Fire services and mountain supply crews need to move hose, pumps, water and tools to places that a vehicle can't reach. They ask for a heavy-lift electric hexacopter that carries one packed carton under its body, flies by remote control or by itself, and travels to the site in a trailer that they already own. The seller is a small aircraft maker whose catalogue goes to public services. It expects to sell 150 a year.

Two people unload the aircraft, load a carton and send it off. Between flights they change the batteries, often with the next load already in place. They land on grass, gravel and forest tracks, in smoke, dust and light rain. The blades must not flap or swing on the road.

The maker is a metalworking shop with a small assembly crew. It has no laminating room, and no single forming tool may cost more than €10,000.

| Need | Target or limit |
|---|---|
| Payload | 50 kg, held at 2.5 g (1,230 N) |
| Load carton, given | 305 x 500 x 280 mm |
| Greatest thrust | at least 1.5 times take-off weight |
| Hover with full load | at least 8 minutes |
| Supply, to suit the crews' chargers | 52 V nominal |
| Mass without batteries and load | at most 45 kg, for two people |
| Trailer bay, given | floor 2.0 x 2.0 m |
| Height, parked and closed | at most 800 mm |
| Ground clearance under the carton | at least 60 mm |
| Touchdown with full load | 0.5 m/s without lasting damage |
| Weather | light rain, up to 35 °C |
| Battery change | no tools, load left in place |
| Works cost | at most €14,000 |

The designer's answer:

**What six rotors must lift**

I budget 32 kg for the aircraft and 21 kg for batteries. With the load that is 103 kg, or 1,010 N, so each rotor hovers at 168 N. I ask 300 N of each at most: 1,800 / 1,010 = 1.78 times the weight.

Hover time sets the propeller. Two 14-cell packs of 51.8 V and 33 Ah hold 3.4 kWh, of which I use 80 %. With 40-inch propellers the hover takes about 17 kW, which gives 9.7 minutes. At equal thrust, power rises as diameter falls, so 30-inch propellers would need about 22.7 kW and last 7.2 minutes. They would allow a smaller frame, but they miss the target.

Rotors 1,100 mm from the centre also stand 1,100 mm apart. Discs of 1,016 mm then clear each other by 84 mm.

**Getting it into a two-metre bay**

Open and parked, the aircraft covers about 2.05 x 2.35 m. Folding only the middle arm of one side leaves it 2.05 m from nose to tail. With all three arms of that side folded by 90 degrees, and the aircraft turned 30 degrees in the bay, it covers about 1.88 x 1.80 m. Six folding arms would pack smaller, but would double the costliest joint on the aircraft for room that nobody asked for. The other three arms stay plain tubes.

A foam holder on each arm grips both blades, swung inward.

**Aluminium arms, for the price**

A carbon tube of the same size would save about 0.26 kg an arm, or 1.6 kg in 103. Carbon centre plates would save about 1.2 kg more. That doesn't pay for bought laminate under the cost limit, so arms are 6061-T6 tube, 41.3 mm across with a 2 mm wall, and plates are laser-cut 7075-T6 sheet of 1.9 mm.

At full thrust an arm bends most where it leaves its outer root clamp: 300 N x 801 mm = 240 N m, over 2,311 mm³, is 104 MPa. Around small holes the stress can triple; fatigue there is still to be worked out.

Two split clamps, 81 mm between centres, hold each arm between the plates, 49 mm apart. Outside them the arm passes a sleeve in a welded rim. The sleeves are drilled out in line after welding, because the heat pulls them. The arm's bolt lies level, on the neutral axis. Thrust squeezes the deck, so four posts tie it to the stretched lower plate and keep it from buckling.

**A fold that must not open in flight**

The fold is 600 mm from the rotor, so full thrust bends it with 180 N m. A lever and link form an over-centre knee on one side; an 8 mm pin stands on the other. Six disc springs push the link with 3.5 kN. About the pin that is 295 N m. Even if the barrels bear only at the far edge of their pads, 47 mm from the pin, they are pressed together with 6.3 kN.

Pin and latch lie 12 mm below the tube's axis, on the side that thrust stretches. The lower pad then lifts only at 6.3 kN x 34 mm = 214 N m. On the axis the arm would be 22 mm, and the joint would open at 139 N m.

Both sockets of a joint are milled from the same 6061-T6 extrusion. A sprung catch drops in only when the knee is home. Folded, the knee goes past straight and props the arm.

**Drives without gears**

The propeller needs 7.2 N m at 3,300 rpm for 178 N, and 12 N m for 300 N. An outer-rotor motor rated at 7.6 N m, 12 peak, gives this directly; a gearbox would add wear and a seal. At 0.095 N m/A the peak takes 126 A, within the 150 A peak of the controller.

Two 6002 bearings carry the shaft. A 100 N wave spring pushes the way of the lift, so neither bearing runs unloaded. Each drive turns several hundred watts into heat, so vanes in the bell draw air through the coils. The potted controller sits on thermal paste in the aluminium mount. Its plugs let motor and controller come off without soldering.

Each carbon blade turns on an 8 mm shoulder bolt between a 7075-T6 hub and top plate, and spin throws it straight. Blades come in balanced pairs, as the maker can't laminate.

**Load below, batteries above**

Packs under the frame would be trapped by the carton. They sit on a tray on top, under a lid with a toggle latch, with hook-and-loop straps and keyed plugs.

The carton is pulled up against two rails by straps over the cross tubes. At 2.5 g each strap crossing takes 308 N, 150 mm from the tube's bolt: 46 N m, or 60 MPa. The straps' inward pull and their tightening add to that.

The straps pass round the carton's ends, so sideways only friction would hold it. Two stops on each load rail therefore reach 30 mm down beside it, with 3 mm of play. A landing with 0.5 g of drift puts 123 N on each stop of one side, if friction gives no help. Where a post meets its cross tube, that is at most 123 N x 97 mm = 12 N m. The post's screw, tightened to 3 kN, lets it tip only at 3 kN x 7.9 mm = 24 N m.

Legs, skids and cross tubes are 7075-T6, bolted, since this alloy loses its strength when welded. Standing loaded, a leg carries 253 N at 80 mm: 20 N m, or 49 MPa. The rest of its strength is there to spring at touchdown, so there is no damper.

**Covers and tooling**

The canopy is vacuum-formed ABS. Its walls lean at least 6 degrees, which frees them from a one-sided tool. The clear lamp caps, 900 a year, are the one family that earns an injection mould.

**Power and signals**

Two copper plates spread the current to six outlets. Pairs of 8 mm² leads run inside the arms; in the folding arms a loose twist gives slack. Throttle leaves the flight controller as pulses and over CAN, by separate harnesses, each with its own 5 V rail. The hub board passes both on to each arm in one signal lead. The battery plugs are the isolator.

**Building and servicing**

The rim is welded and the arms bolted in. Clamps, side walls, power bus and hub board are stacked on the lower plate, the arms are plugged in, and the deck closes the stack. Cradle and legs follow, then folds, drives, avionics, batteries and canopy. Propellers come last, after the motors' directions are checked. Hand holes in the lower plate reach the arm plugs once the belly cover is off.

**Check against the brief**

- Payload at 2.5 g: cross tubes at 60 MPa from the downward pull alone; the whole cradle is to be proof-loaded, downward and sideways against its stops.
- Thrust: calculated at 1.78 times take-off weight on the mass budget, 1.67 if the aircraft comes out 7 kg heavy; to be tested.
- Hover: 9.7 minutes calculated, about 8.7 with those 7 kg more; to be flown.
- Supply: met, 51.8 V.
- Mass without batteries: 32 kg budgeted. The pieces may add up to nearly 40 kg; to be weighed.
- Trailer bay: met, about 1.88 x 1.80 m. The blade holders are to be tried on the road.
- Height: met, 721 mm.
- Ground clearance: met, 81 mm under the straps.
- Touchdown: estimated good for 0.7 m/s; to be tested. A harder landing bends the legs.
- Rain, smoke, dust and 35 °C: to be tested, above all on the drives, which draw outside air through their coils.
- Battery change: met; no tools, load in place.
- Flight by remote control or by itself: receiver and flight controller are in the model; both ways are to be tested.
- Works cost and the limit on tools: not costed; parts and tools are to be priced before release. Aluminium structure, three folds instead of six and one injection mould serve it.

Weak spots that stay open:

- Hover uses 90 % of the motors' continuous torque, and about 96 % if the aircraft comes out 7 kg heavy. With these motors full load is for calm air, which the brief doesn't promise; the larger ones called for below must cover wind too.
- New fold pads bed in, so the latch needs a feeler check. Below about 2.9 kN of spring force the fold opens at full thrust; the check's limit and interval must be set to prevent that.
- The compass stands over a live arm, so heading comes from two satellite antennas. How it steers when they lose reception, as under trees, must be settled.

Dangers still in the model that follows, which must be designed out before release:

- It can't lose a rotor with full load: four balanced rotors would each need 253 N and about 10 N m, above their rating. It needs larger motors with thrust to spare for steering, blades and folds to match, and a flight controller proven to land it with one rotor dead and its heading free; this costs mass and hover time, and both must be worked out again.
- The arm leads have no fuses of their own. Each plus lead needs one at the bus, sized to protect the wire and still carry full thrust. The larger motors change that current, and the fuse must break what two packs drive through a short at up to 58.8 V, so fuse, wire and room at the bus have to be worked out together with the motors.

design.py (build123d, millimetres) builds the pieces and their assembly, and ends with product, the parts list, where each made piece names the folder of its shop programs. Its other words: bodies: what moves as one, the first standing still; joins: how the copies of a body hold; joints: a tree, each at 0 in the pose drawn; stops: copies that meet at the end of a range; loops: pins that close a linkage; springs: their two ends; cables: drawn only; order: each copy with the way it comes from, and how far; show: about six seconds of the product at work; carries: the load of its use; yearly: how many are made in a year; spec: the ratings, loads, sizes and flows of such a product; drives: what moves each axis; tools: tool points with their payload; balances: it walks, flies, swims or balances. Part 1 of 4:

FILE: design.py
"""Heavy-lift electric hexacopter for a 50 kg load, parked with its blades in their holders."""

import functools
import math

from build123d import *


INCH = 25.4
UP = (Align.CENTER, Align.CENTER, Align.MIN)
DOWN = (Align.CENTER, Align.CENTER, Align.MAX)
LEAD_IN = 0.5
# Every screw without a lock nut goes in with threadlocker, which is left out
CLEAR = {3: 3.4, 4: 4.5, 5: 5.5}  # clearance holes by thread

# Layout. Heights count from the plane of the arms; along an arm, x runs outward and y anticlockwise.
ARM_Z = 500
ROTOR_R = 1100
ARMS = range(6)
ARM_STEP = 60
FOLDING = (2, 3, 4)
FIXED = (0, 1, 5)
ANTICLOCKWISE = (1, 3, 5)
CLOCKWISE = (0, 2, 4)
PAYLOAD_KG = 50
PEAK_THRUST = 300  # newtons a rotor

ARM_D = 1.625 * INCH
ARM_WALL = 2
ARM_ROOT_R = 180
ARM_OVERHANG = 46
ARM_PIN_R = 361
ROOT_GROMMET_BORE = 32
DOUBLER_D, DOUBLER_WALL, DOUBLER_R, DOUBLER_L, DOUBLER_RIVET_R = 1.75 * INCH, 1.5, 440, 130, 555

PLATE_T = 1.9
PLATE_GAP = 49
PLATE_APOTHEM, PLATE_CORNER_R = 284, 304
DECK_Z = PLATE_GAP / 2 + PLATE_T
HATCH_D, HAND_HOLE_D, HAND_HOLE_R = 140, 60, 98
TIE_R, TIE_ANGLES, TIE_TAP, BELLY_D, BELLY_BORE, BELLY_T = 122, (30, 150, 210, 330), 11, 268, 112, 1.21
CLAMP_W, CLAMP_L, CLAMP_SLIT, CLAMP_BAND = 64, 32, 1, 4.5
CLAMP_RS, CLAMP_BOLT_Y = (202, 283), 26.5
SLEEVE_D, SLEEVE_R, SLEEVE_L = 1.875 * INCH, 306, 112
SLEEVE_BORE = 105 / 64 * INCH
TUBE_D = 0.75 * INCH
RIM_WALL, RIM_GRIP, DOUBLER_GRIP = 1.6, 2.1, 3.8
RIM_CORNER_R, RIM_DROP, RIM_L, RIM_RIVET_X = 352, 6, 318, 130
WALL_R, WALL_L, WALL_T, WALL_TAB_Y, WALL_TAB_W, WALL_PLAY = 260, 224.5, 2, 60, 16, 0.4
WALL_NOTCH_Y, WALL_NOTCH = 95, (14, 8)

# Landing gear and load cradle: 7075 tube, bolted, with no weld. It is its own spring: a loaded touchdown at 0.7 m/s (1 m/s where the skids
# can spread), or one with 0.5 g of drift on one skid, stays under the yield of 500 MPa. The flight controller lands at 0.5 m/s, in failsafe too.
GEAR_WALL = 2
CROSS_D, CROSS_WALL = 0.875 * INCH, 3
LEG_X, LEG_Y = 260, 175
LEG_TOP, LEG_NECK, LEG_SPLAY, LEG_BEND_R = -33, 65, 15, 150
TRACK = 680
SKID_D, SKID_L = 13 / 16 * INCH, 760
PAD_D, PAD_L, PAD_Y = 34, 110, 290
SKID_Z = PAD_D / 2 - ARM_Z
TEE_W, TEE_L, TEE_H, TEE_EDGE_R, TEE_CROTCH_R, TEE_BOLT_Z = 26, 56, 48, 12, 8, 30
TEE_BORE, TEE_SEAT, TEE_FLOOR = 20.8, 19.2, 12.5
LEG_FOOT = SKID_Z + TEE_FLOOR
PLUG_T, PLUG_L, PLUG_SQUEEZE = 3, 12, 0.35
SOCKET_W, SOCKET_REACH, SOCKET_FOOT = 28, 84, -75
SOCKET_BORE, CROSS_BORE = 19.3, 22.5
SOCKET_SCREW_XS, SOCKET_TAP = (-45, -75), 14
CROSS_Z, CROSS_END, CROSS_BOLT_X, LEG_BOLT_Z = -60, -38, -60, -52
SPACER_D, SPACER_WALL = 0.375 * INCH, 2
RAIL_X, RAIL_Z, RAIL_L = 120, -128, 470
DROP_D, DROP_GRIP, CROSS_GRIP, DROP_TAP, RAIL_ACCESS_D, RAIL_SEAT_Z = 0.625 * INCH, 4, 6, 15, 7.5, 7.6
CARTON, CARD_T, TAPE_W, TAPE_T, TAPE_Y = (305, 500, 280), 4, 60, 0.3, 105
CARTON_TOP = RAIL_Z - TUBE_D / 2
STRAP_X, STRAP_W, WEBBING_T = 50, 32, 1.5
STOP_Y, STOP_W, STOP_T, STOP_PLAY, STOP_TOP, STOP_FOOT = 150, 20, 6, 3, 17, -40  # heights from the rail's axis

FOLD_R = 500
FOLD_DROP, BUTT_Y, BUTT_W, BUTT_RELIEF = 12, 3, 20, 0.5
FOLD_RANGE = 90  # a few degrees further, the drive would strike the next arm
FOLD_D, FOLD_BORE, FOLD_CORE = 50, 41.4, 40.6
ROOT_L, TIP_L = 72, 86
TUBE_SETBACK = 2.6  # the flanges of the two tubes' grommets meet, and keep rain out of the shut fold
KNUCKLE_Y, KNUCKLE_R, KNUCKLE_CREST, KNUCKLE_BACK, KNUCKLE_NOSE_R = 40, 10, 14, 32, 3.5
WING_H, WAIST_Y, EAR_Y, EAR_L, PINCH_Y, PINCH_PITCH = 26, 26, 42, 30, 33, 14
FORK_GAP, FORK_PLAY, RELIEF_Y = 14, 0.2, 23.5
INSIDE_R, NOOK_R = 6.5, 3.3
SLIT_W, SLIT_SAW_D, SLIT_Y, SLIT_Z, SLIT_RUN = 1.5, 63, 49, -8, 22
FOLD_PIN_D, FOLD_BUSH_D, LATCH_PIN_D, PIN_PLAY, DOWEL_GRIP = 8, 10, 6, 0.03, 0.01
BUSH_GRIP, BUSH_ALLOWANCE = 0.04, 0.03
PIN_HEAD_T, PIN_TAIL, PIN_END_PLAY, CLIP_T = 3, 3, 0.3, 0.7
FOLD_KEY_X = 50

# Fold latch: a knee of lever and link. Shut, it lies 3.5 degrees past its dead centre, and six disc springs push the link with 3.5 kN;
# 100 N on the catch's tab shuts it, and 75 N opens it. With the arm folded, the knee is pushed past straight and props it.
LEVER_AT, LINK_AT, TRUNNION_AT, CATCH_AT = (-8, -44), (8, -44), (65, -39.5), (82, -52.8)
RIB_H, RIB_GAP, LUG_R, LUG_BACK, CHANNEL_Y = 20, 10.4, 7, 34, -25.5
TRUNNION_D, TRUNNION_FLATS, TRUNNION_SPOT_D, LINK_D, LINK_REACH, LINK_EYE_D, LINK_EYE_T = 14, 11, 14.5, 6, 70, 14, 9
STACK_D, STACK_BORE, STACK_L, FEELER_GAP = 14, 6.4, 10.2, 0.3  # DIN 6796 discs for M6
HORN_X, HORN_RAMP, HORN_Y, LIP_X, LIP_Y = 75, 3.5, -38.5, 80, -34.5
LEVER_T, LEVER_PLAY, LEVER_L, LEVER_BACK, LEVER_WEB, LEVER_WINDOW, LEVER_WINDOW_AT = 28, 0.4, 108, -19, 4, (28, 7), (44, 2)
ACCESS_D, ACCESS_SHIFT = 6.2, 1.6
CATCH_R, CATCH_TAB, CATCH_RANGE = 5.5, 30, 12
HOOK_T, HOOK_W, HOOK_BITE, HOOK_PLAY, HOOK_RAMP = 4, 4.5, 2.5, 0.6, 6
SPRING_X, SPRING_D, SPRING_WIRE, SPRING_COILS, SPRING_FREE = 12, 6, 0.7, 6, 15
SPRING_SEAT_D, SPRING_FLOOR_Y, SPRING_ROOF_Y = 6.5, -8.5, 2.5  # about the catch's pivot

# Motor mount, about the point where the shaft's line meets the arm's
MOUNT_W, MOUNT_NOSE, MOUNT_HEEL, MOUNT_TAIL, MOUNT_TAIL_W = 68, 34, -66, -115, 58
MOUNT_TOP, MOUNT_CHIN, TABLE_D, TABLE_T = 54, 22, 110, 8
BAY_W, BAY_END, BAY_FLOOR = 42, -111, 25
WELL_X, WELL_L, WELL_W, WELL_FLOOR = -49.5, 57, 61, 34
COVE_D, COVE_DEPTH, COVE_Z = 0.75 * INCH, 2, 31
CAP_D, CAP_FLANGE, CAP_SCREW_XS, CAP_SCREW_Y = 50, 7.5, (-36, 24), 28
FLANK_SCREW_XS, FLANK_SCREW_Z, FLANK_TAP = (-24, 2), -4, 7
NOTCH_W, NOTCH_Z, NOTCH_H, NOTCH_Y = 8, 20, 20, 23.5
MOTOR_SCREW_X, MOTOR_SCREW_Y, MOTOR_SCREW_Z, MOTOR_CBORE = 12, 26.5, 46, 8
LEAD_HOLE_X, LEAD_HOLE_D, KEY_X, KEY_HOLE_D = 5, 20, -50, 4.2
COVER_SCREW_X, COVER_SCREW_Y, GASKET_T, GASKET_SQUEEZE = -86, 26, 1, 0.15
COVER_TAP = 7
ESC, ESC_X, ESC_SCREW_X, ESC_SCREW_Y, ESC_TAP = (76, 38, 24), -68, -60, 15.5, 7.5
BULLET_D, BULLET_L, BULLET_Y, BULLET_Z, BOOT_D, BOOT_L = 6, 9, 6, 37, 10, 18
LAMP_D, LAMP_L, LAMP_END_R, LAMP_WALL, LAMP_DRAFT = 47, 38, 12, 2.7, 0.7
LAMP_RIBS, LAMP_RIB_D, LAMP_RIB_L, LAMP_RIB_BLEND = 12, 2.6, 24, 0.7
LAMP_GRID_PITCH, LAMP_GRID_L, LAMP_GRID_W, LAMP_GRID_H, LAMP_GRID_DRAFT = 8, 18, 1.5, 0.5, 30

# Motor: 36 slots, 42 magnets, two 6002 bearings
MOTOR_D, MOTOR_TOP = 120, 92
FLANGE_T, PILOT_D, PILOT_Z = 3, 41.9, 44
DRUM_D, DRUM_TOP, DRUM_STEP_D = 68, 81, 74
POCKET_D, POCKET_R, POCKET_ANGLES = 12, 25, (-35, 0, 35, 145, 180, 215)
PHASE_R, PHASE_ANGLES, PHASE_HOLE_D = 46, (165, 180, 195), 8
AIR_INLET_D, AIR_INLET_R, AIR_INLET_ANGLES = 10, 46, (68, 90, 112, 248, 270, 292)
VANES, VANE_T, VANE_H, VANE_R, AIR_OUTLET_D, AIR_OUTLET_DEPTH, AIR_OUTLET_H = 12, 2.5, 4, 38, 25, 9, 3
BEARING_BORE, BEARING_D, BEARING_W, BEARING_ZS, LIP_D = 15, 32, 9, (51.5, 70.5), 28
SEAT_PLAY, PRELOAD_D, PRELOAD_GAP, JOURNAL_SHORT = 0.02, 31.4, 1.5, 0.3
SHIELD_D, SHIELD_RIM, SHIELD_WALL, SHIELD_RECESS, SHIELD_WELL, SHIELD_BOSS_D = 31.8, 2.1, 1, (26, 1.1), (14, 4.4), 18  # the bearing cap
CIRCLIP_D, CIRCLIP_T, CIRCLIP_GROOVE = 33.7, 1.2, 1.3  # DIN 472 for a 32 bore
STATOR_D, STATOR_Z, STATOR_H, SLOTS, YOKE_D, TOOTH_W = 108, 62, 17, 36, 78, 3.6
MAGNETS, MAGNET_T, MAGNET_W, MAGNET_Z = 42, 3, 7, 61
RING_BORE, RING_Z, RING_TOP, RING_EDGE = 115, 59, 84, 0.3
BELL_SPIGOT_Z, BELL_BORE, BELL_WEB, BELL_EDGE = 80, 110, 3.5, 2
BOND_PLAY, PLUG_GRIP = 0.05, 0.04
SHAFT_FLANGE_D, SHAFT_FLANGE_T, SHAFT_COLLAR_D, SHAFT_TOP, SHAFT_TAP = 42, 5.5, 19, 97, 14

# Folding propeller
PIVOT_Y, PIVOT_D, PIVOT_LEAD_IN = 40, 8, 0.3
HUB_W, HUB_BOSS_D, HUB_EAR_Z, HUB_SEAT_Z, HUB_BLOCK_W, HUB_BORE = 32, 46, 102.5, 112, 38, 10
HUB_SCREW_X, HUB_SCREW_Y, HUB_PLATE_T = 13, 10, 4.76
EYE_D, EYE_T, EYE_PAD, EYE_BUSH_D = 38, 10, 18, 13
SHIM_D, SHIM_T, SHOULDER_L = 30, 1, 25
BLADE_Z = HUB_SEAT_Z + SHIM_T + EYE_T / 2
HUB_TOP = HUB_SEAT_Z + 2 * SHIM_T + EYE_T
BLADE_SWING = {-1: 5.5, 1: 1}  # how far each parked blade points off the arm's line, by the side of its pivot
BLADE_OVERSWING = 96.5  # past straight, until the root meets the hub
# A 40 x 13 inch propeller: 178 N at 3,300 rpm and 7.2 N m, 300 N at 4,250 rpm and 12 N m. Its carbon blades are bought in balanced pairs.
# Distance from the pivot, leading edge, trailing edge, pitch, thickness
BLADE_ROWS = [(8, 16, 16, 0, 9), (24, 18, 17.5, 0, 9.4), (40, 21, 21, 3, 9.4), (60, 25, 27, 10, 9), (85, 30, 37, 15, 8.6),
              (115, 33, 49, 17, 8), (150, 34, 54, 15.5, 7.4), (200, 32, 51, 12.5, 6.5), (250, 30, 45, 10.5, 5.6),
              (305, 27, 38, 9, 4.6), (360, 24, 31, 7.5, 3.8), (415, 21, 25, 6.5, 3), (468, 18, 20, 6, 2.2)]
AIRFOIL = [(1, 0), (0.8, 0.42), (0.55, 0.82), (0.3, 1), (0.12, 0.8), (0.03, 0.42)]  # share of the chord, share of the thickness
TRAILING_T = 1
HOLDER_R, HOLDER_T, HOLDER_TRAVEL, HOLDER_GRIP, HOLDER_THROAT = 705, 25, 140, 40.5, 34
HOLDER_OUTLINE = [(-46, 140), (100, 140), (102, 0), (80, -64), (2, -78), (-44, -50)]
HOLDER_SLOT_Y, HOLDER_SLOT_L, HOLDER_SLOT_H = 23, 118, 7
HOLDER_MOUTH, HOLDER_HOOK = 1, 3

# Canopy. A facet is (bearings, distance from the centre, at this height, lean).
SKIN = 2
CANOPY_POST_L, CANOPY_POST_X, CANOPY_POST_Y = 80, 196, 100
LEDGE_Z = DECK_Z + CANOPY_POST_L + SKIN
SEAL_T, SEAL_W, SEAL_SQUEEZE = 5, 8, 1.7
SEAM_Z = LEDGE_Z + SEAL_T - SEAL_SQUEEZE
SHELL_REACH, SHELL_LEAN, LID_REACH, LID_LEAN = 293, 8, 270, 24
SHELL_FACETS = [((90, 270), SHELL_REACH, 0, SHELL_LEAN), ((30, 150, 210, 330), SHELL_REACH, 0, 6),
                ((60, 120, 240, 300), 319, 0, 8), ((0, 180), 319, 0, 16), ((0, 180), 226, LEDGE_Z, 58)]
LID_FACETS = [((90, 270), LID_REACH, SEAM_Z, LID_LEAN), ((0, 180), 216, SEAM_Z, 35), ((40, 140, 220, 320), 272, SEAM_Z, 28)]
SHELL_CORNER_R, LEDGE_R, LID_EDGE_R, CROWN_Z, CROWN_R = 24, 7, 36, 221, 1200
OPENING, OPENING_R, ARCH_D, ARCH_R = (366, 480), 90, 50, 326
LEAF_T, RIVET_HOLE, VENT_D, VENT_Z = 1.5, 3.2, 6, 42
HINGE_X, HINGE_W, HINGE_RIVET_X, HINGE_RIVET_ZS, LID_RANGE = 70, 40, 12, (88, 127), 90
BACKING = (190, 14)
TOGGLE_Z, TOGGLE_RIVET_ZS, KEEPER_Z, KEEPER_RIVET_X, KEEPER_RIVET_Z, TOGGLE_RANGE = 71, (82, 94), 125, 8, 137, 90

# Batteries and avionics
PACK, PACK_X = (128, 340, 120), 66
TRAY_POST_L, TRAY_POST_X, TRAY_POST_YS = 35, 112, (-135, 0, 135)
TRAY_Z = DECK_Z + TRAY_POST_L
TRAY_W, TRAY_L, TRAY_LIP, TRAY_BEND_R, MAT_T, MAT_HOLE = 2 * PACK_X + PACK[0], 344, 20, 2, 5, 10
TRAY_WINDOW, TRAY_WINDOW_X, TRAY_WINDOW_YS = (80, 80), 54, (-108, 0, 108)
PACK_Z = TRAY_Z + PLATE_T + MAT_T
PACK_STRAP_Y, PACK_STRAP_W = 54, 25
INLET, INLET_NECK, INLET_X, INLET_Y, INLET_RISE, PACK_PLUG_H, POLE_X = (52, 26), (46, 22), 30, -208, 14, 36, 12
INLET_SCREW_Y, INLET_EAR_W, INLET_EAR_T = 18.5, 10, 8
BUS_D, BUS_BORE, BUS_T, BUS_POST_R, BUS_POST_ANGLES, BUS_STEP = 124, 76, 2.28, 46, (90, 210, 330), 10
BUS_NECK_W, BUS_HEAD, BUS_HEAD_Y, TERMINAL_R, TERMINAL_Y, CLINCH_HOLE = 32, (104, 23), -183, 54, 6, 6.4
BUS_ZS = (BUS_STEP - PLATE_GAP / 2, 2 * BUS_STEP + BUS_T - PLATE_GAP / 2)
BUS_Z, BUS_FACE = (BUS_ZS[0] + BUS_ZS[1] + BUS_T) / 2, BUS_STEP / 2 + BUS_T  # the middle of the pair, and each outer face from it
OUTLET, OUTLET_R, OUTLET_PLUG, NOSE_L = (22, 26, 22), 62.5, (22, 24, 12), 10
OUTLET_TAB, INLET_TAB, TAB_SEAT = (10, 1.5), (18, 3), 8  # width and thickness
FEED_ANGLES, LUG_T, LUG_L, LUG_BARREL_D, FUSE_D, FUSE_SPAN = (30, 150), 0.8, 17, 4, 9, (11, 39)
BOARD_D, BOARD_T, BOARD_HOLE, BOARD_PLUG_R = 112, 1.6, 4.3, 45
BOARD_Z = BUS_ZS[1] + BUS_T + BUS_STEP
HEADER_Y, HEADER_X = 37, 7
PILOT_HEADERS, RADIO_HEADER = ((0, -HEADER_Y), (-HEADER_X, HEADER_Y)), (HEADER_X, HEADER_Y)
HARNESS_D, CLIP_X, CLIP_FOOT, CLIP_BRIDGE = 4, -92, (16, 16, 1.5), 8
DAMPER_D, DAMPER_H, DAMPER_XY, DAMPER_HOLE, ISLAND = 12, 8, 56, 6, 128
ISLAND_Z = DECK_Z + DAMPER_H
AUTOPILOT, RADIO, RADIO_Y, RTK_UNIT, RTK_Y = (73, 46, 18), (80, 56, 22), 112, (66, 46, 16), -104
RECEIVER, RECEIVER_Y = (36, 26, 12), -152

# Antennas
COAX_HOLE, COAX_R, COAX_Y = 11, 235, -48
COLLAR_R, COLLAR_L, COLLAR_D, COLLAR_RIB_W, COLLAR_BOSS_Z = 372, 44, 54, 14, 34
COLLAR_TOP_X, COLLAR_UNDER_X, COLLAR_EAR_Y, COLLAR_EAR_H, STUD_L = 12, 32, 33, 14, 9
COLLAR_ARMS, HEADING_ARMS, PUCK_ARM, CONTROL_ARM = (0, 1, 3, 5), (0, 3), 1, 5
HELIX_D, HELIX_H, PUCK_D, PUCK_H, MAST_D, MAST_L = 22, 66, 72, 16, 0.375 * INCH, 91
STUD_CORE_R, STUD_RELIEF = 2.3, 2
VIDEO_WHIP_L, CONTROL_WHIP_L = 275, 230


def polar(radius, angle):
    return radius * math.cos(math.radians(angle)), radius * math.sin(math.radians(angle))


def tan(angle):
    return math.tan(math.radians(angle))


def heading(start, end):
    return math.degrees(math.atan2(end[1] - start[1], end[0] - start[0]))


def seen_from(origin, point):
    return point[0] - origin[0], point[1] - origin[1]


def corners(x, y):
    return [(sx * x, sy * y) for sx in (1, -1) for sy in (1, -1)]


def on_arm(k, x, y=0):
    """A point of arm k's plan, in the frame's."""
    (ax, ay), (bx, by) = polar(x, ARM_STEP * k), polar(y, ARM_STEP * k + 90)
    return ax + bx, ay + by


def rounded_outline(points, plane=Plane.XY):
    """A polygon from (u, v) or (u, v, corner radius)."""
    area = sum(a[0] * b[1] - b[0] * a[1] for a, b in zip(points, [*points[1:], points[0]]))
    with BuildSketch(plane) as outline:
        Polygon(*[p[:2] for p in (points if area > 0 else points[::-1])], align=None)
        for u, v, radius in (p for p in points if len(p) > 2):
            fillet(outline.vertices().sort_by_distance((u, v, 0))[0], radius)
    return outline.sketch


def turned(profile):
    """A piece revolved about z from (radius, z) corners."""
    section = rounded_outline(profile, Plane.XZ)
    with BuildPart() as piece:
        revolve(section, Axis.Z)
    return piece.part


def ring(outside, bore, height, z=0):
    return turned([(bore / 2, z), (outside / 2, z), (outside / 2, z + height), (bore / 2, z + height)])


def circles(edges, diameter):
    return [e for e in edges.filter_by(GeomType.CIRCLE) if abs(2 * e.radius - diameter) < 1e-4]


def tube(diameter, wall, start, end, plane=Plane.YZ):
    with BuildPart() as piece:
        with BuildSketch(plane.offset(start)):
            Circle(diameter / 2)
            Circle(diameter / 2 - wall, mode=Mode.SUBTRACT)
        extrude(amount=end - start)
    return piece.part


# ---------------------------------------------------------------- centre frame and arms

CLAMP_BOLTS = [on_arm(k, r, side * CLAMP_BOLT_Y) for k in ARMS for r in CLAMP_RS for side in (1, -1)]
SOCKET_SCREWS = [(x + math.copysign(1, x) * step, y) for x, y in corners(LEG_X, LEG_Y) for step in SOCKET_SCREW_XS]
BUS_POSTS = [polar(BUS_POST_R, angle) for angle in BUS_POST_ANGLES]
TRAY_POSTS = [(side * TRAY_POST_X, y) for side in (1, -1) for y in TRAY_POST_YS]
CANOPY_POSTS = corners(CANOPY_POST_X, CANOPY_POST_Y)
DAMPERS = corners(DAMPER_XY, DAMPER_XY)
COAX_HOLES = [on_arm(k, COAX_R, COAX_Y) for k in COLLAR_ARMS]
INLETS = [(side * INLET_X, INLET_Y) for side in (1, -1)]
INLET_SCREWS = [(x, y + side * INLET_SCREW_Y) for x, y in INLETS for side in (1, -1)]
TIES = [polar(TIE_R, angle) for angle in TIE_ANGLES]


def plate_outline():
    with BuildSketch() as outline:
        RegularPolygon(PLATE_APOTHEM, 6, major_radius=False)
        RegularPolygon(PLATE_CORNER_R, 6, major_radius=False, rotation=30, mode=Mode.INTERSECT)
        fillet(outline.vertices(), 12)
        with Locations(*CLAMP_BOLTS, *SOCKET_SCREWS):
            Circle(CLEAR[5] / 2, mode=Mode.SUBTRACT)
        with PolarLocations(WALL_R, len(ARMS), ARM_STEP / 2), Locations((0, WALL_TAB_Y), (0, -WALL_TAB_Y)):
            Rectangle(WALL_T + WALL_PLAY, WALL_TAB_W + WALL_PLAY, mode=Mode.SUBTRACT)
    return outline.sketch


def make_lower_plate():
    """A hand hole lies under each arm's plug."""
    outline = plate_outline()
    with BuildPart() as plate:
        extrude(outline, PLATE_T)
        with Locations(*BUS_POSTS, *TIES):
            Hole(CLEAR[4] / 2)
        with PolarLocations(HAND_HOLE_R, len(ARMS)):
            Hole(HAND_HOLE_D / 2)
    return plate.part


def make_belly_cover():
    with BuildPart() as cover:
        Cylinder(BELLY_D / 2, BELLY_T, align=UP)
        Hole(BELLY_BORE / 2)
        with Locations(*TIES):
            Hole(CLEAR[4] / 2)
    return cover.part


def make_side_wall():
    """Closes the bay of the power bus between two arms; its tabs stand in both plates. The notch passes the aerial leads, and drains."""
    with BuildPart() as wall:
        with BuildSketch():
            Rectangle(WALL_L, PLATE_GAP)
            with Locations((WALL_TAB_Y, 0), (-WALL_TAB_Y, 0)):
                Rectangle(WALL_TAB_W, 2 * DECK_Z)
            with Locations((WALL_NOTCH_Y, -PLATE_GAP / 2)):
                RectangleRounded(WALL_NOTCH[0], 2 * WALL_NOTCH[1], 3, mode=Mode.SUBTRACT)
        extrude(amount=WALL_T)
    return wall.part


def make_tie_post():
    """Thrust squeezes the deck and stretches the lower plate; tied to it, the deck can't buckle."""
    with BuildPart() as post:
        Cylinder(SPACER_D / 2, PLATE_GAP, align=UP)
        with Locations((0, 0, 0), (0, 0, PLATE_GAP)):
            Cylinder(4 / 2, 2 * TIE_TAP, mode=Mode.SUBTRACT)
    return post.part


def make_deck():
    """The hub board passes through its hatch."""
    outline = plate_outline()
    with BuildPart() as deck:
        extrude(outline, PLATE_T)
        Hole(HATCH_D / 2)
        with Locations(*TRAY_POSTS, *CANOPY_POSTS, *TIES, *INLET_SCREWS):
            Hole(CLEAR[4] / 2)
        with Locations(*DAMPERS):
            Hole(DAMPER_HOLE / 2)
        with Locations(*COAX_HOLES):
            Hole(COAX_HOLE / 2)
        with BuildSketch():
            with Locations(*INLETS):
                RectangleRounded(INLET_NECK[0] + 1, INLET_NECK[1] + 1, 3)
        extrude(amount=PLATE_T, mode=Mode.SUBTRACT)
    return deck.part


def clamp_section():
    """A band round the arm, between two columns for the bolts."""
    height, column = (PLATE_GAP - CLAMP_SLIT) / 2, CLAMP_W - 2 * CLAMP_BOLT_Y
    with BuildSketch(Plane.YZ) as section:
        Circle(ARM_D / 2 + CLAMP_BAND)
        with Locations((CLAMP_BOLT_Y, 0), (-CLAMP_BOLT_Y, 0)):
            RectangleRounded(column, PLATE_GAP, 1.5)
        fillet([v for v in section.vertices() if 0 < v.Y < height - 2 and abs(v.X) < CLAMP_BOLT_Y], 1.5)
        with Locations((0, (PLATE_GAP + CLAMP_SLIT) / 4)):
            RectangleRounded(CLAMP_W, height, 1.5, mode=Mode.INTERSECT)
        Circle(ARM_D / 2, mode=Mode.SUBTRACT)
    return section.sketch


def make_root_clamp():
    """Half of a split clamp; two pairs hold each arm between the plates."""
    section = clamp_section()
    with BuildPart() as clamp:
        extrude(section, CLAMP_L / 2, both=True)
        with Locations((0, CLAMP_BOLT_Y), (0, -CLAMP_BOLT_Y)):
            Hole(CLEAR[5] / 2)
    return clamp.part


def across_arm(x):
    """The arm's bolt lies level, on the neutral axis of the thrust's bending."""
    return Plane((x, 0, 0), z_dir=(0, 1, 0))


def make_corner_sleeve():
    """Drilled out in line with its arm, in a jig, once the rim is welded."""
    with BuildPart() as sleeve:
        add(tube(SLEEVE_D, (SLEEVE_D - SLEEVE_BORE) / 2, 0, SLEEVE_L))
        with Locations(across_arm(ARM_PIN_R - SLEEVE_R)):
            Hole(CLEAR[5] / 2)
    return sleeve.part


RIM_COPES = [Plane((side * RIM_CORNER_R / 2, 0, RIM_DROP), z_dir=(*polar(1, 90 - side * 30), 0)) for side in (1, -1)]
RIM_VENTS = [(side * RIM_RIVET_X, 0) for side in (1, -1)]


def make_rim_tube():
    """Its holes vent the welds and drain the anodising bath; rivets then seal them."""
    with BuildPart() as rim:
        add(tube(TUBE_D, RIM_WALL, -RIM_L / 2, RIM_L / 2))
        with Locations(*RIM_COPES):
            Cylinder(SLEEVE_D / 2, 100, rotation=(0, 0, 90), mode=Mode.SUBTRACT)
        with Locations(*RIM_VENTS):
            Cylinder(RIVET_HOLE / 2, TUBE_D, align=UP, mode=Mode.SUBTRACT)
    return rim.part


def top_hole(start, end):
    """Radius and diameter of the hole for the doubler's rivet or the fold's key screw, on the side that thrust compresses."""
    if start < FOLD_R < end:
        return DOUBLER_RIVET_R, RIVET_HOLE
    return FOLD_R + (FOLD_KEY_X if start > FOLD_R else -FOLD_KEY_X), KEY_HOLE_D


def arm_tube(start, end):
    """The arm between two radii, with the holes that fall on it."""
    with BuildPart() as arm:
        add(tube(ARM_D, ARM_WALL, 0, end - start))
        if start < ARM_PIN_R:
            with Locations(across_arm(ARM_PIN_R - start)):
                Hole(CLEAR[5] / 2)
        if end > ROTOR_R:
            with Locations((ROTOR_R + LEAD_HOLE_X - start, 0)):
                Cylinder(LEAD_HOLE_D / 2, ARM_D, align=UP, mode=Mode.SUBTRACT)
            with Locations((ROTOR_R + KEY_X - start, 0)):
                Cylinder(KEY_HOLE_D / 2, ARM_D, align=DOWN, mode=Mode.SUBTRACT)
        radius, diameter = top_hole(start, end)
        with Locations((radius - start, 0)):
            Cylinder(diameter / 2, ARM_D, align=UP, mode=Mode.SUBTRACT)
    return arm.part


PLAIN_SPAN = (ARM_ROOT_R, ROTOR_R + ARM_OVERHANG)
STUB_SPAN = (ARM_ROOT_R, FOLD_R - TUBE_SETBACK)
OUTER_SPAN = (FOLD_R + TUBE_SETBACK, ROTOR_R + ARM_OVERHANG)


def make_plain_arm():
    return arm_tube(*PLAIN_SPAN)


def make_arm_stub():
    return arm_tube(*STUB_SPAN)


def make_outer_arm():
    return arm_tube(*OUTER_SPAN)


def make_arm_doubler():
    """Bonded and riveted on a plain arm, where the others have their fold."""
    with BuildPart() as doubler:
        add(tube(DOUBLER_D, DOUBLER_WALL, 0, DOUBLER_L))
        with Locations((DOUBLER_RIVET_R - DOUBLER_R, 0)):
            Cylinder(RIVET_HOLE / 2, DOUBLER_D, align=UP, mode=Mode.SUBTRACT)
    return doubler.part


# ---------------------------------------------------------------- arm fold

FORK_DEPTH = KNUCKLE_R + 0.1
WING_Y, RIB_Y, LAND_Y = KNUCKLE_Y + FORK_DEPTH, LEVER_AT[1] - LUG_R, TRUNNION_AT[1] + TRUNNION_D / 2
KNUCKLE_INNER = KNUCKLE_Y - KNUCKLE_R
BUTT_RELIEFS = [(RIB_Y - 1, BUTT_Y - BUTT_W / 2), (BUTT_Y + BUTT_W / 2, KNUCKLE_INNER)]


def fold_section(bore):
    """The extrusion that both sockets are cut from: a barrel, a wing for the knuckle, two ribs for the latch."""
    wing = rounded_outline([(0, -WING_H / 2), (WING_Y + 1, -WING_H / 2), (WING_Y + 1, WING_H / 2), (0, WING_H / 2)])
    ribs = rounded_outline([(0, -RIB_H / 2), (0, RIB_H / 2), (RIB_Y - 1, RIB_H / 2), (RIB_Y - 1, RIB_GAP / 2), (CHANNEL_Y, RIB_GAP / 2),
                            (CHANNEL_Y, -RIB_GAP / 2), (RIB_Y - 1, -RIB_GAP / 2), (RIB_Y - 1, -RIB_H / 2)])
    with BuildSketch(Plane.YZ) as section:
        Circle(FOLD_D / 2)
        with Locations((0, -FOLD_DROP)):
            add([wing, ribs])
        Circle(bore / 2, mode=Mode.SUBTRACT)
    return section.sketch


def fold_sides(way):
    """The two flanks of a socket's plan, each from the tube's end to the butting face; way is -1 for the root socket and 1 for the tip socket.
    The lugs stand back from that face, so that the barrels alone butt. The tip's land stops the trunnion, and its lip takes the catch."""
    length, pin = TIP_L if way > 0 else ROOT_L, LINK_AT[0]
    knuckle = [(length, EAR_Y, 5), (length - EAR_L, EAR_Y, 5), (length - EAR_L, WAIST_Y, INSIDE_R), (KNUCKLE_BACK, WAIST_Y, INSIDE_R),
               (KNUCKLE_CREST, WING_Y, 6), (-KNUCKLE_R, WING_Y, KNUCKLE_R), (-KNUCKLE_R, KNUCKLE_INNER, KNUCKLE_NOSE_R), (0, KNUCKLE_INNER)]
    lug = [(LUG_BACK, LAND_Y if way > 0 else -WAIST_Y, INSIDE_R), (pin + LUG_R, RIB_Y, LUG_R), (pin - LUG_R, RIB_Y, LUG_R - 1), (0, -WAIST_Y)]
    horn = [(LIP_X, -WAIST_Y, NOOK_R), (LIP_X, LIP_Y, NOOK_R), (length, LIP_Y), (length, HORN_Y, 1.5), (HORN_X + HORN_RAMP, HORN_Y, 1.5), (HORN_X, LAND_Y, NOOK_R)]
    latch = [(length, -WAIST_Y), *(horn if way > 0 else []), *lug]
    return [[(way * p[0], *p[1:]) for p in side] for side in (knuckle, latch)]


def fold_plan(way):
    knuckle, latch = fold_sides(way)
    return rounded_outline(knuckle + latch[::-1])


def pinch_screws(way):
    return [(way * ((TIP_L if way > 0 else ROOT_L) - EAR_L / 2) + side * PINCH_PITCH / 2, PINCH_Y) for side in (1, -1)]


def lug_bore(way):
    """The link's pin is a light drive fit in the tip socket; the lever's turns in the root socket."""
    return LATCH_PIN_D - DOWEL_GRIP if way > 0 else LATCH_PIN_D


def fold_socket(way):
    """What the two sockets share: barrel with its two butting pads, pinch ear with its slit, the thread of the screw that keys the tube,
    knuckle and latch lug."""
    length, section, plan = TIP_L if way > 0 else ROOT_L, fold_section(FOLD_BORE), fold_plan(way)
    with BuildPart() as socket:
        extrude(section, TIP_L + 1, both=True)
        extrude(plan, FOLD_D, both=True, mode=Mode.INTERSECT)
        with Locations(Plane((way * length, 0, 0), z_dir=(-way, 0, 0)), Plane((0, 0, 0), z_dir=(way, 0, 0))):
            Cone(FOLD_BORE / 2 + LEAD_IN, FOLD_BORE / 2 - 1, LEAD_IN + 1, align=UP, mode=Mode.SUBTRACT)
        for start, end in BUTT_RELIEFS:
            with Locations((0, (start + end) / 2)):
                Box(2 * BUTT_RELIEF, end - start, 2 * FOLD_D, mode=Mode.SUBTRACT)
        with BuildSketch(Plane.XY.offset(SLIT_Z)):
            with Locations((way * length, SLIT_Y)):
                SlotCenterToCenter(2 * SLIT_RUN, SLIT_SAW_D)
        extrude(amount=SLIT_W / 2, both=True, mode=Mode.SUBTRACT)
        with Locations(*[(x, y, SLIT_Z) for x, y in pinch_screws(way)]):
            Hole(4 / 2)
            Cylinder(CLEAR[4] / 2, WING_H, align=UP, mode=Mode.SUBTRACT)
        with Locations(LINK_AT if way > 0 else LEVER_AT):
            Hole(lug_bore(way) / 2)
        with Locations((way * FOLD_KEY_X, 0)):
            Cylinder(4 / 2, FOLD_D, align=UP, mode=Mode.SUBTRACT)
    return socket.part


def fork_gaps(way):
    """The room for the other socket's knuckle, seen along the arm. Its floor ends the fold."""
    width, height = 40, FORK_GAP if way < 0 else 20
    rows = [0] if way < 0 else [side * ((FORK_GAP - FORK_PLAY) / 2 + height / 2) for side in (1, -1)]
    with BuildSketch(Plane.YZ) as gaps:
        with Locations(*[(RELIEF_Y + width / 2, z - FOLD_DROP) for z in rows]):
            RectangleRounded(width, height, 3.5)
    return gaps.sketch


def make_root_socket():
    gaps = fork_gaps(-1)
    with BuildPart() as socket:
        add(fold_socket(-1))
        extrude(gaps, FORK_DEPTH, both=True, mode=Mode.SUBTRACT)
        with Locations((0, KNUCKLE_Y)):
            Hole(FOLD_PIN_D / 2)
    return socket.part


def make_tip_socket():
    gaps = fork_gaps(1)
    with BuildPart() as socket:
        add(fold_socket(1))
        extrude(gaps, FORK_DEPTH, both=True, mode=Mode.SUBTRACT)
        with Locations((0, KNUCKLE_Y)):
            Hole(FOLD_BUSH_D / 2)
    return socket.part


def bush_profile(outside, bore, length):
    return [(bore / 2, -length / 2), (outside / 2 - 0.3, -length / 2), (outside / 2, 0.5 - length / 2), (outside / 2, length / 2), (bore / 2, length / 2)]


FOLD_BUSH = bush_profile(FOLD_BUSH_D + BUSH_GRIP, FOLD_PIN_D + BUSH_ALLOWANCE, FORK_GAP - FORK_PLAY)


def make_fold_bush():
    """Reamed oversize: the press closes its bore by 0.025, and leaves the pin 0.035 of play."""
    return turned(FOLD_BUSH)


def pin_profile(diameter, grip, groove):
    """A hardened and ground headed pin with a groove for a DIN 6799 clip; z = 0 under the head."""
    r, head, end = (diameter - PIN_PLAY) / 2, diameter / 2 + 2, -grip - CLIP_T - PIN_TAIL
    return [(0, end), (r - LEAD_IN, end), (r, end + LEAD_IN), (r, -grip - CLIP_T - 0.1), (groove / 2, -grip - CLIP_T - 0.1), (groove / 2, -grip),
            (r, -grip), (r, 0), (head, 0), (head, PIN_HEAD_T - LEAD_IN), (head - LEAD_IN, PIN_HEAD_T), (0, PIN_HEAD_T)]


FOLD_PIN = pin_profile(FOLD_PIN_D, WING_H + PIN_END_PLAY, 6)
LATCH_PIN = pin_profile(LATCH_PIN_D, LEVER_T + PIN_END_PLAY, 4)


def make_fold_pin():
    return turned(FOLD_PIN)


def make_latch_pin():
    return turned(LATCH_PIN)


LEVER_TRUNNION, LEVER_CATCH = (seen_from(LEVER_AT, point) for point in (TRUNNION_AT, CATCH_AT))
LEVER_ACCESS = seen_from(LEVER_AT, (LINK_AT[0] - ACCESS_SHIFT, LINK_AT[1]))
LEVER_GAP, WEB_Y = RIB_H + LEVER_PLAY, LEVER_BACK + LEVER_WEB
LEVER_SEAT = Plane((LEVER_CATCH[0] + SPRING_X, LEVER_CATCH[1] + SPRING_FLOOR_Y, 0), z_dir=(0, 1, 0))


def lever_section():
    """A channel that straddles the sockets' ribs."""
    front = LEVER_TRUNNION[1] + TRUNNION_D
    half = [(LEVER_BACK, LEVER_T / 2), (front, LEVER_T / 2), (front, LEVER_GAP / 2), (WEB_Y, LEVER_GAP / 2)]
    return rounded_outline(half + [(y, -z) for y, z in half[::-1]], Plane.YZ)


def lever_outline():
    """About its pivot: two cheeks, with a boss round the trunnion. The channel's web is left only at the handle."""
    (x, y), boss = LEVER_TRUNNION, TRUNNION_D / 2 + 3.5
    return rounded_outline([(-LUG_R, -LUG_R, LUG_R - 0.5), (x - 7, -LUG_R, 12), (x + 9, LEVER_BACK, 8), (LEVER_L, LEVER_BACK), (LEVER_L, 0, 4),
                            (x + 7, y + boss, 10), (x - 7, y + boss, 10), (LEVER_WINDOW_AT[0] - LEVER_WINDOW[0] / 2, LUG_R, 20), (-LUG_R, LUG_R, LUG_R - 0.5)])


def lever_window():
    with BuildSketch() as window:
        with Locations(LEVER_WINDOW_AT):
            SlotOverall(*LEVER_WINDOW)
    return window.sketch


def make_fold_lever():
    """The link's pin is pressed in through the upper cheek while the lever still stands off its pivot. Pinned, both cheeks shut it in."""
    section, outline, window = lever_section(), lever_outline(), lever_window()
    with BuildPart() as lever:
        extrude(section, 2 * LEVER_L, both=True)
        extrude(outline, LEVER_T, both=True, mode=Mode.INTERSECT)
        extrude(window, LEVER_T, both=True, mode=Mode.SUBTRACT)
        for spot, diameter in (((0, 0), LATCH_PIN_D), (LEVER_CATCH, LATCH_PIN_D), (LEVER_TRUNNION, TRUNNION_D)):
            with Locations(spot):
                Hole(diameter / 2)
        with Locations(LEVER_ACCESS):
            Cylinder(ACCESS_D / 2, LEVER_T, align=UP, mode=Mode.SUBTRACT)
        with Locations(LEVER_SEAT):
            Cylinder(SPRING_SEAT_D / 2, LEVER_WEB, align=UP, mode=Mode.SUBTRACT)
    return lever.part


TRUNNION_R = TRUNNION_D / 2 - PIN_PLAY
TRUNNION = [(0, -LEVER_T / 2), (TRUNNION_R - LEAD_IN, -LEVER_T / 2), (TRUNNION_R, LEAD_IN - LEVER_T / 2), (TRUNNION_R, LEVER_T / 2 - LEAD_IN),
            (TRUNNION_R - LEAD_IN, LEVER_T / 2), (0, LEVER_T / 2)]
TRUNNION_SPOTS = [Plane((side * TRUNNION_FLATS / 2, 0, 0), z_dir=(side, 0, 0)) for side in (1, -1)]


def make_trunnion():
    """The link slides in it. The link's lock nut sets the disc springs against one seat; the tail nut keeps them loaded while the latch
    is open, and stands a feeler's gap off the other seat when it is shut."""
    with BuildPart() as trunnion:
        add(turned(TRUNNION))
        with Locations(*TRUNNION_SPOTS):
            Cylinder(TRUNNION_SPOT_D / 2, TRUNNION_D, align=UP, mode=Mode.SUBTRACT)
        with Locations(TRUNNION_SPOTS[0]):
            Hole((LINK_D + 0.1) / 2)
    return trunnion.part


CATCH_HEEL_Y = WEB_Y - LEVER_CATCH[1]
CATCH_TAB_Y = polar(CATCH_HEEL_Y, CATCH_RANGE)[0] + polar(LEVER_L - LEVER_CATCH[0], CATCH_RANGE)[1]
CATCH_SEAT = Plane((SPRING_X, SPRING_ROOF_Y, 0), z_dir=(0, -1, 0))


def catch_outline(hooked):
    """About its pivot: a heel that rests on the lever's web, a tab for the finger, and a hub that stops the straightened knee.
    The hook stands above the link's way; it bites beyond the pivot, so that a pull draws it in."""
    lip_x, lip_y = seen_from(CATCH_AT, (TIP_L, LIP_Y))
    bite, throat, jaw, back = lip_x - HOOK_BITE, lip_x + 1.5, lip_y + HOOK_PLAY, CATCH_R - 1
    hook = [(throat + HOOK_W, back, 1.5), (throat + HOOK_W, jaw + HOOK_RAMP, 2), (throat, jaw + HOOK_RAMP, 1), (bite, jaw + 1), (bite, jaw), (throat, jaw, 1.3), (throat, CATCH_R, 1.5)]
    return rounded_outline([(-CATCH_R, CATCH_HEEL_Y, 0.5), (0, CATCH_HEEL_Y, 5), (CATCH_R + 1.5, CATCH_TAB_Y, 4), (CATCH_TAB, CATCH_TAB_Y, 2), (CATCH_TAB, back - 1.5, 2),
                            *(hook if hooked else [(throat + HOOK_W, back), (0, CATCH_R)]), (-CATCH_R, CATCH_R, CATCH_R - 0.5)])


def make_safety_catch():
    body, hooked = catch_outline(False), Pos(0, 0, RIB_H / 2) * catch_outline(True)
    with BuildPart() as catch:
        extrude(body, RIB_H / 2, both=True)
        extrude(hooked, -HOOK_T)
        Hole(LATCH_PIN_D / 2)
        with Locations(CATCH_SEAT):
            Cylinder(SPRING_SEAT_D / 2, 2 * CATCH_R, align=UP, mode=Mode.SUBTRACT)
    return catch.part


def make_lever_spring():
    return ring(SPRING_D, SPRING_D - 2 * SPRING_WIRE, SPRING_ROOF_Y - SPRING_FLOOR_Y)


# ---------------------------------------------------------------- landing gear and load cradle

LEG_OUT = TRACK / 2 - LEG_X
LEG_KNEE = LEG_NECK + LEG_OUT / tan(LEG_SPLAY)
LEG_H = LEG_TOP - LEG_FOOT
LEG_HOLES = [Plane((0, 0, LEG_BOLT_Z - LEG_TOP), z_dir=(0, 1, 0)), Plane((LEG_OUT, 0, SKID_Z + TEE_BOLT_Z - LEG_TOP), z_dir=(1, 0, 0))]


def make_leg():
    """From its top, down and outward to the skid's tee."""
    with BuildPart() as leg:
        with BuildLine(Plane.XZ):
            FilletPolyline((0, 0), (0, -LEG_NECK), (LEG_OUT, -LEG_KNEE), (LEG_OUT, -LEG_H), radius=LEG_BEND_R)
        with BuildSketch():
            Circle(TUBE_D / 2)
            Circle(TUBE_D / 2 - GEAR_WALL, mode=Mode.SUBTRACT)
        sweep()
        with Locations(*LEG_HOLES):
            Cylinder(CLEAR[4] / 2, 2 * TUBE_D, mode=Mode.SUBTRACT)
    return leg.part


SKID_HOLES = [Plane((side * LEG_Y, 0, 0), z_dir=(0, 1, 0)) for side in (1, -1)]


def make_skid():
    with BuildPart() as skid:
        add(tube(SKID_D, GEAR_WALL, -SKID_L / 2, SKID_L / 2))
        with Locations(*SKID_HOLES):
            Hole(CLEAR[4] / 2)
    return skid.part


def tee_outline():
    half = [(TEE_L / 2, -TEE_W / 2), (TEE_L / 2, TEE_W / 2), (TEE_W / 2, TEE_W / 2, TEE_CROTCH_R), (TEE_W / 2, TEE_H)]
    return rounded_outline(half + [(-p[0], *p[1:]) for p in half[::-1]], Plane.YZ)


def tee_flanks(edges):
    """The edges that aren't at one of the three mouths."""
    return [e for e in edges if abs(e.center().Y) < TEE_L / 2 - 1 and e.center().Z < TEE_H - 1]


def make_skid_tee():
    """The skid passes through it along y, and the leg stands in its stem."""
    outline = tee_outline()
    with BuildPart() as tee:
        extrude(outline, TEE_W / 2, both=True)
        fillet(tee_flanks(e for e in tee.edges() if abs(e.center().X) > TEE_W / 2 - 1), TEE_EDGE_R)
        with Locations(Plane.XZ):
            Hole(TEE_BORE / 2)
        with Locations((0, 0, TEE_H)):
            Hole(TEE_SEAT / 2, TEE_H - TEE_FLOOR)
        chamfer([*circles(tee.edges(), TEE_BORE), max(circles(tee.edges(), TEE_SEAT), key=lambda e: e.arc_center.Z)], LEAD_IN)
        with Locations(*[Plane((0, 0, z), z_dir=(1, 0, 0)) for z in (0, TEE_BOLT_Z)]):
            Hole(CLEAR[4] / 2)
    return tee.part


def make_skid_pad():
    return tube(PAD_D, (PAD_D - SKID_D) / 2, -PAD_L / 2, PAD_L / 2)


def socket_outline():
    half = SOCKET_W / 2
    return rounded_outline([(half, -half, half - 0.5), (half, half, half - 0.5), (-SOCKET_REACH, half, 2), (-SOCKET_REACH, -half, 2)])


def make_leg_socket():
    """Joins a leg and a cross tube to the underside of the frame; z = 0 is the plane of the arms."""
    outline = Pos(0, 0, SOCKET_FOOT) * socket_outline()
    with BuildPart() as socket:
        extrude(outline, -DECK_Z - SOCKET_FOOT)
        with Locations(Plane((0, 0, SOCKET_FOOT), z_dir=(0, 0, -1))):
            Hole(SOCKET_BORE / 2, LEG_TOP - SOCKET_FOOT)
        with Locations(Plane((-SOCKET_REACH, 0, CROSS_Z), z_dir=(-1, 0, 0))):
            Hole(CROSS_BORE / 2, SOCKET_REACH + CROSS_END)
        rims = circles(socket.edges(), SOCKET_BORE) + circles(socket.edges(), CROSS_BORE)
        chamfer([e for e in rims if e.arc_center.Z < SOCKET_FOOT + 1 or e.arc_center.X < 1 - SOCKET_REACH], LEAD_IN)
        with Locations(*[(x, 0, -DECK_Z) for x in SOCKET_SCREW_XS]):
            Hole(5 / 2, SOCKET_TAP)
        with Locations(*[Plane((x, 0, z), z_dir=(0, 1, 0)) for x, z in ((0, LEG_BOLT_Z), (CROSS_BOLT_X, CROSS_Z))]):
            Hole(CLEAR[4] / 2, SOCKET_W)
    return socket.part


def make_plate_spacer():
    return tube(SPACER_D, SPACER_WALL, 0, PLATE_GAP, Plane.XY)


def make_cross_tube():
    with BuildPart() as cross:
        add(tube(CROSS_D, CROSS_WALL, -LEG_X - CROSS_END, LEG_X + CROSS_END))
        with Locations(*[Plane((side * (LEG_X + CROSS_BOLT_X), 0, 0), z_dir=(0, 1, 0)) for side in (1, -1)]):
            Hole(CLEAR[4] / 2, CROSS_D)
        with Locations((RAIL_X, 0), (-RAIL_X, 0)):
            Hole(CLEAR[4] / 2)
    return cross.part


DROP_H = CROSS_Z - RAIL_Z

DROP_SPAN = (DROP_GRIP, DROP_H - CROSS_GRIP)
DROP_COPES = [(Plane((0, 0, DROP_H), z_dir=(1, 0, 0)), CROSS_D), (Plane((0, 0, 0), z_dir=(0, 1, 0)), TUBE_D)]
DROP_TAPS = [Plane((0, 0, DROP_H - CROSS_D / 2), z_dir=(0, 0, 1)), Plane((0, 0, TUBE_D / 2), z_dir=(0, 0, -1))]


def make_drop_post():
    """A saddle and a tapped hole at each end."""
    with BuildPart() as post:
        with Locations((0, 0, DROP_SPAN[0])):
            Cylinder(DROP_D / 2, DROP_SPAN[1] - DROP_SPAN[0], align=UP)
        for cope, diameter in DROP_COPES:
            with Locations(cope):
                Hole(diameter / 2, DROP_D)
        with Locations(*DROP_TAPS):
            Cylinder(4 / 2, 2 * DROP_TAP, mode=Mode.SUBTRACT)
    return post.part


def make_load_rail():
    """The heads of its screws lie inside it, clear of the load."""
    with BuildPart() as rail:
        add(tube(TUBE_D, GEAR_WALL, -RAIL_L / 2, RAIL_L / 2))
        with Locations(*[(side * y, 0, RAIL_SEAT_Z) for y in (LEG_Y, STOP_Y) for side in (1, -1)]):
            Hole(CLEAR[4] / 2)
            Cylinder(RAIL_ACCESS_D / 2, TUBE_D, align=DOWN, mode=Mode.SUBTRACT)
    return rail.part


def make_side_stop():
    """Keeps the carton from sliding sideways. About the rail's axis, with x outward: a saddle with a tapped hole, and a lip beside the carton."""
    lip = CARTON[0] / 2 + STOP_PLAY - RAIL_X
    outline = rounded_outline([(-8, 2), (-8, STOP_TOP, 2), (8, STOP_TOP), (lip + STOP_T, 8, 6), (lip + STOP_T, STOP_FOOT, 2),
                               (lip + 2, STOP_FOOT), (lip, STOP_FOOT + 4), (lip, 2, 4)], Plane.XZ)
    with BuildPart() as stop:
        extrude(outline, STOP_W / 2, both=True)
        with Locations(Plane.XZ):
            Hole(TUBE_D / 2)
        Hole(4 / 2)
    return stop.part


# ---------------------------------------------------------------- motor mount and lamp

CAP_SCREWS = [(x, side * CAP_SCREW_Y) for x in CAP_SCREW_XS for side in (1, -1)]
FLANK_SCREWS = [Plane((x, side * MOUNT_W / 2, FLANK_SCREW_Z), z_dir=(0, side, 0)) for side in (1, -1) for x in FLANK_SCREW_XS]
MOTOR_SCREWS = corners(MOTOR_SCREW_X, MOTOR_SCREW_Y)
COVER_SCREWS = [(COVER_SCREW_X, side * COVER_SCREW_Y) for side in (1, -1)]
ESC_SCREWS = [(ESC_SCREW_X, side * ESC_SCREW_Y) for side in (1, -1)]
PHASES = [polar(PHASE_R, angle) for angle in PHASE_ANGLES]
COVE_Y = MOUNT_W / 2 - COVE_DEPTH + COVE_D / 2
HUB_SCREWS = corners(HUB_SCREW_X, HUB_SCREW_Y)
AIR_INLETS = [polar(AIR_INLET_R, angle) for angle in AIR_INLET_ANGLES]
PIVOTS = [(0, side * PIVOT_Y) for side in BLADE_SWING]


def mount_outline():
    flank = [(MOUNT_NOSE, MOUNT_W / 2, 4), (MOUNT_HEEL, MOUNT_W / 2, 60), (MOUNT_TAIL, MOUNT_TAIL_W / 2, 14)]
    return rounded_outline(flank + [(x, -y, r) for x, y, r in flank[::-1]])


def table_outline():
    body = mount_outline()
    with BuildSketch() as table:
        add(body)
        Circle(TABLE_D / 2)
        fillet([v for v in table.vertices() if v.X < 0 and abs(abs(v.Y) - MOUNT_W / 2) < 1e-4 and abs(math.hypot(v.X, v.Y) - TABLE_D / 2) < 1e-4], 12)
    return table.sketch


def bay_outline():
    """The controller's bay; its round end centres the motor."""
    with BuildSketch() as bay:
        with Locations((BAY_END / 2, 0)):
            Rectangle(-BAY_END, BAY_W)
        fillet(bay.vertices().group_by(Axis.X)[0], 11)
        Circle(BAY_W / 2)
    return bay.sketch


def well_outline():
    with BuildSketch() as well:
        with Locations((WELL_X, 0)):
            RectangleRounded(WELL_L, WELL_W, 7)
    return well.sketch


def notch_outlines(side):
    with BuildSketch(Plane.XZ.offset(-side * NOTCH_Y)) as notches:
        with Locations(*[(x, NOTCH_Z) for x in CAP_SCREW_XS]):
            RectangleRounded(NOTCH_W, NOTCH_H, 3.5)
    return notches.sketch


def make_motor_mount():
    """Upper half of the tube clamp, table for the motor, and housing of the speed controller."""
    body, table = Pos(0, 0, MOUNT_TOP) * mount_outline(), Pos(0, 0, MOUNT_TOP) * table_outline()
    bay, well = Pos(0, 0, BAY_FLOOR) * bay_outline(), Pos(0, 0, WELL_FLOOR) * well_outline()
    notches = {side: notch_outlines(side) for side in (1, -1)}
    with BuildPart() as mount:
        extrude(body, CLAMP_SLIT / 2 - MOUNT_TOP)
        extrude(table, -TABLE_T)
        with Locations((MOUNT_HEEL, 0, MOUNT_CHIN)):
            Box(60, 2 * MOUNT_W, MOUNT_CHIN, align=(Align.MAX, Align.CENTER, Align.MAX), mode=Mode.SUBTRACT)
        Cylinder(ARM_D / 2, -2 * MOUNT_TAIL, rotation=(0, 90, 0), mode=Mode.SUBTRACT)
        extrude(bay, MOUNT_TOP, mode=Mode.SUBTRACT)
        extrude(well, MOUNT_TOP, mode=Mode.SUBTRACT)
        for side, notch in notches.items():
            extrude(notch, MOUNT_W / 2 - NOTCH_Y, dir=(0, side, 0), mode=Mode.SUBTRACT)
        with Locations((LEAD_HOLE_X, 0)):
            Hole(LEAD_HOLE_D / 2)
        with Locations(*AIR_INLETS):
            Hole(AIR_INLET_D / 2)
        with Locations(*CAP_SCREWS):
            Cylinder(4 / 2, NOTCH_Z, align=UP, mode=Mode.SUBTRACT)
        with Locations(*MOTOR_SCREWS):
            Hole(CLEAR[4] / 2)
            Cylinder(MOTOR_CBORE / 2, MOTOR_SCREW_Z, align=UP, mode=Mode.SUBTRACT)
        with Locations(*[(x, y, MOUNT_TOP) for x, y in COVER_SCREWS]):
            Hole(3 / 2, COVER_TAP)
        with Locations(*[(x, y, BAY_FLOOR) for x, y in ESC_SCREWS]):
            Hole(3 / 2, ESC_TAP)
        with BuildSketch(Plane.YZ.offset(MOUNT_TAIL)):
            with Locations((COVE_Y, COVE_Z), (-COVE_Y, COVE_Z)):
                Circle(COVE_D / 2)
        extrude(amount=MOUNT_NOSE - MOUNT_TAIL, mode=Mode.SUBTRACT)
    return mount.part


def cap_section():
    with BuildSketch(Plane.YZ) as section:
        Circle(CAP_D / 2)
        RectangleRounded(MOUNT_W, 2 * CAP_FLANGE, 2)
        Circle(ARM_D / 2, mode=Mode.SUBTRACT)
        with Locations((0, -CLAMP_SLIT / 2)):
            Rectangle(2 * MOUNT_W, CAP_D, align=(Align.CENTER, Align.MIN), mode=Mode.SUBTRACT)
    return section.sketch


def make_mount_cap():
    """The motor's screws pass through its flanges, so that the motor comes off by itself. Two screws in each flank shut spare mounting holes."""
    section = Pos(MOUNT_HEEL, 0, 0) * cap_section()
    with BuildPart() as cap:
        extrude(section, MOUNT_NOSE - MOUNT_HEEL, dir=(1, 0, 0))
        with Locations(*CAP_SCREWS):
            Hole(CLEAR[4] / 2)
        with Locations(*MOTOR_SCREWS):
            Hole(MOTOR_CBORE / 2)
        with Locations((KEY_X, 0)):
            Hole(4 / 2)
        with Locations(*FLANK_SCREWS):
            Hole(3 / 2, FLANK_TAP)
    return cap.part


def cover_outline(clear):
    body = mount_outline()
    with BuildSketch() as cover:
        add(body)
        Circle(MOTOR_D / 2 + clear, mode=Mode.SUBTRACT)
        fillet(cover.vertices().group_by(Axis.X)[-1], 1.5)
        with Locations(*COVER_SCREWS):
            Circle(CLEAR[3] / 2, mode=Mode.SUBTRACT)
    return cover.sketch


def make_controller_cover():
    outline = cover_outline(0.5)
    with BuildPart() as cover:
        extrude(outline, PLATE_T)
    return cover.part


def make_cover_gasket():
    """It also presses on the rim of the motor's base."""
    outline = cover_outline(-GASKET_SQUEEZE)
    with BuildPart() as gasket:
        extrude(outline, GASKET_T)
    return gasket.part


LAMP_BORE = ARM_D + 0.7
LAMP_OUTSIDE = [(LAMP_D / 2, 0), (LAMP_D / 2 - LAMP_L * tan(LAMP_DRAFT), LAMP_L, LAMP_END_R), (0, LAMP_L)]
LAMP_INSIDE = [(LAMP_BORE / 2, 0), (LAMP_BORE / 2 - LAMP_L * tan(LAMP_DRAFT), LAMP_L - LAMP_WALL, LAMP_END_R - LAMP_WALL), (0, LAMP_L - LAMP_WALL)]


def lamp_form():
    rib = turned([(0, 0), (LAMP_RIB_D / 2, 0), (LAMP_RIB_D / 2 - LAMP_RIB_L * tan(LAMP_DRAFT), LAMP_RIB_L, 0.9), (0, LAMP_RIB_L)])
    with BuildPart() as form:
        add(turned([(0, 0), *LAMP_OUTSIDE]))
        with PolarLocations(LAMP_D / 2 - 0.5, LAMP_RIBS, 180 / LAMP_RIBS):
            add(rib, rotation=(0, 0, 180))
        fillet([e for e in form.edges(Select.NEW) if e.center().Z > 1], LAMP_RIB_BLEND)
        for turn in (0, 90):
            with BuildSketch(Plane.XY.offset(LAMP_L).rotated((0, 0, turn))):
                with GridLocations(0, LAMP_GRID_PITCH, 1, 2):
                    SlotOverall(LAMP_GRID_L, LAMP_GRID_W)
            extrude(amount=LAMP_GRID_H, taper=LAMP_GRID_DRAFT)
        grid = [e for e in form.edges() if e.center().Z > LAMP_L - 1e-4]
        fillet([e for e in grid if e.is_interior and e.center().Z > LAMP_L + 0.1], LAMP_RIB_BLEND)
        fillet([e for e in form.edges() if abs(e.center().Z - LAMP_L) < 1e-4 and e.length < 2 * LAMP_GRID_L], LAMP_RIB_BLEND)
    return form.part


def make_lamp_cap():
    """A clear cup, ribbed along its wall and across its end, bonded over the end of the arm."""
    with BuildPart() as cap:
        add(lamp_form())
        add(turned([(0, 0), *LAMP_INSIDE]), mode=Mode.SUBTRACT)
    return cap.part


# ---------------------------------------------------------------- motor

SEAT_R, SEAT_TOP = (BEARING_D + SEAT_PLAY) / 2, BEARING_ZS[1] + BEARING_W
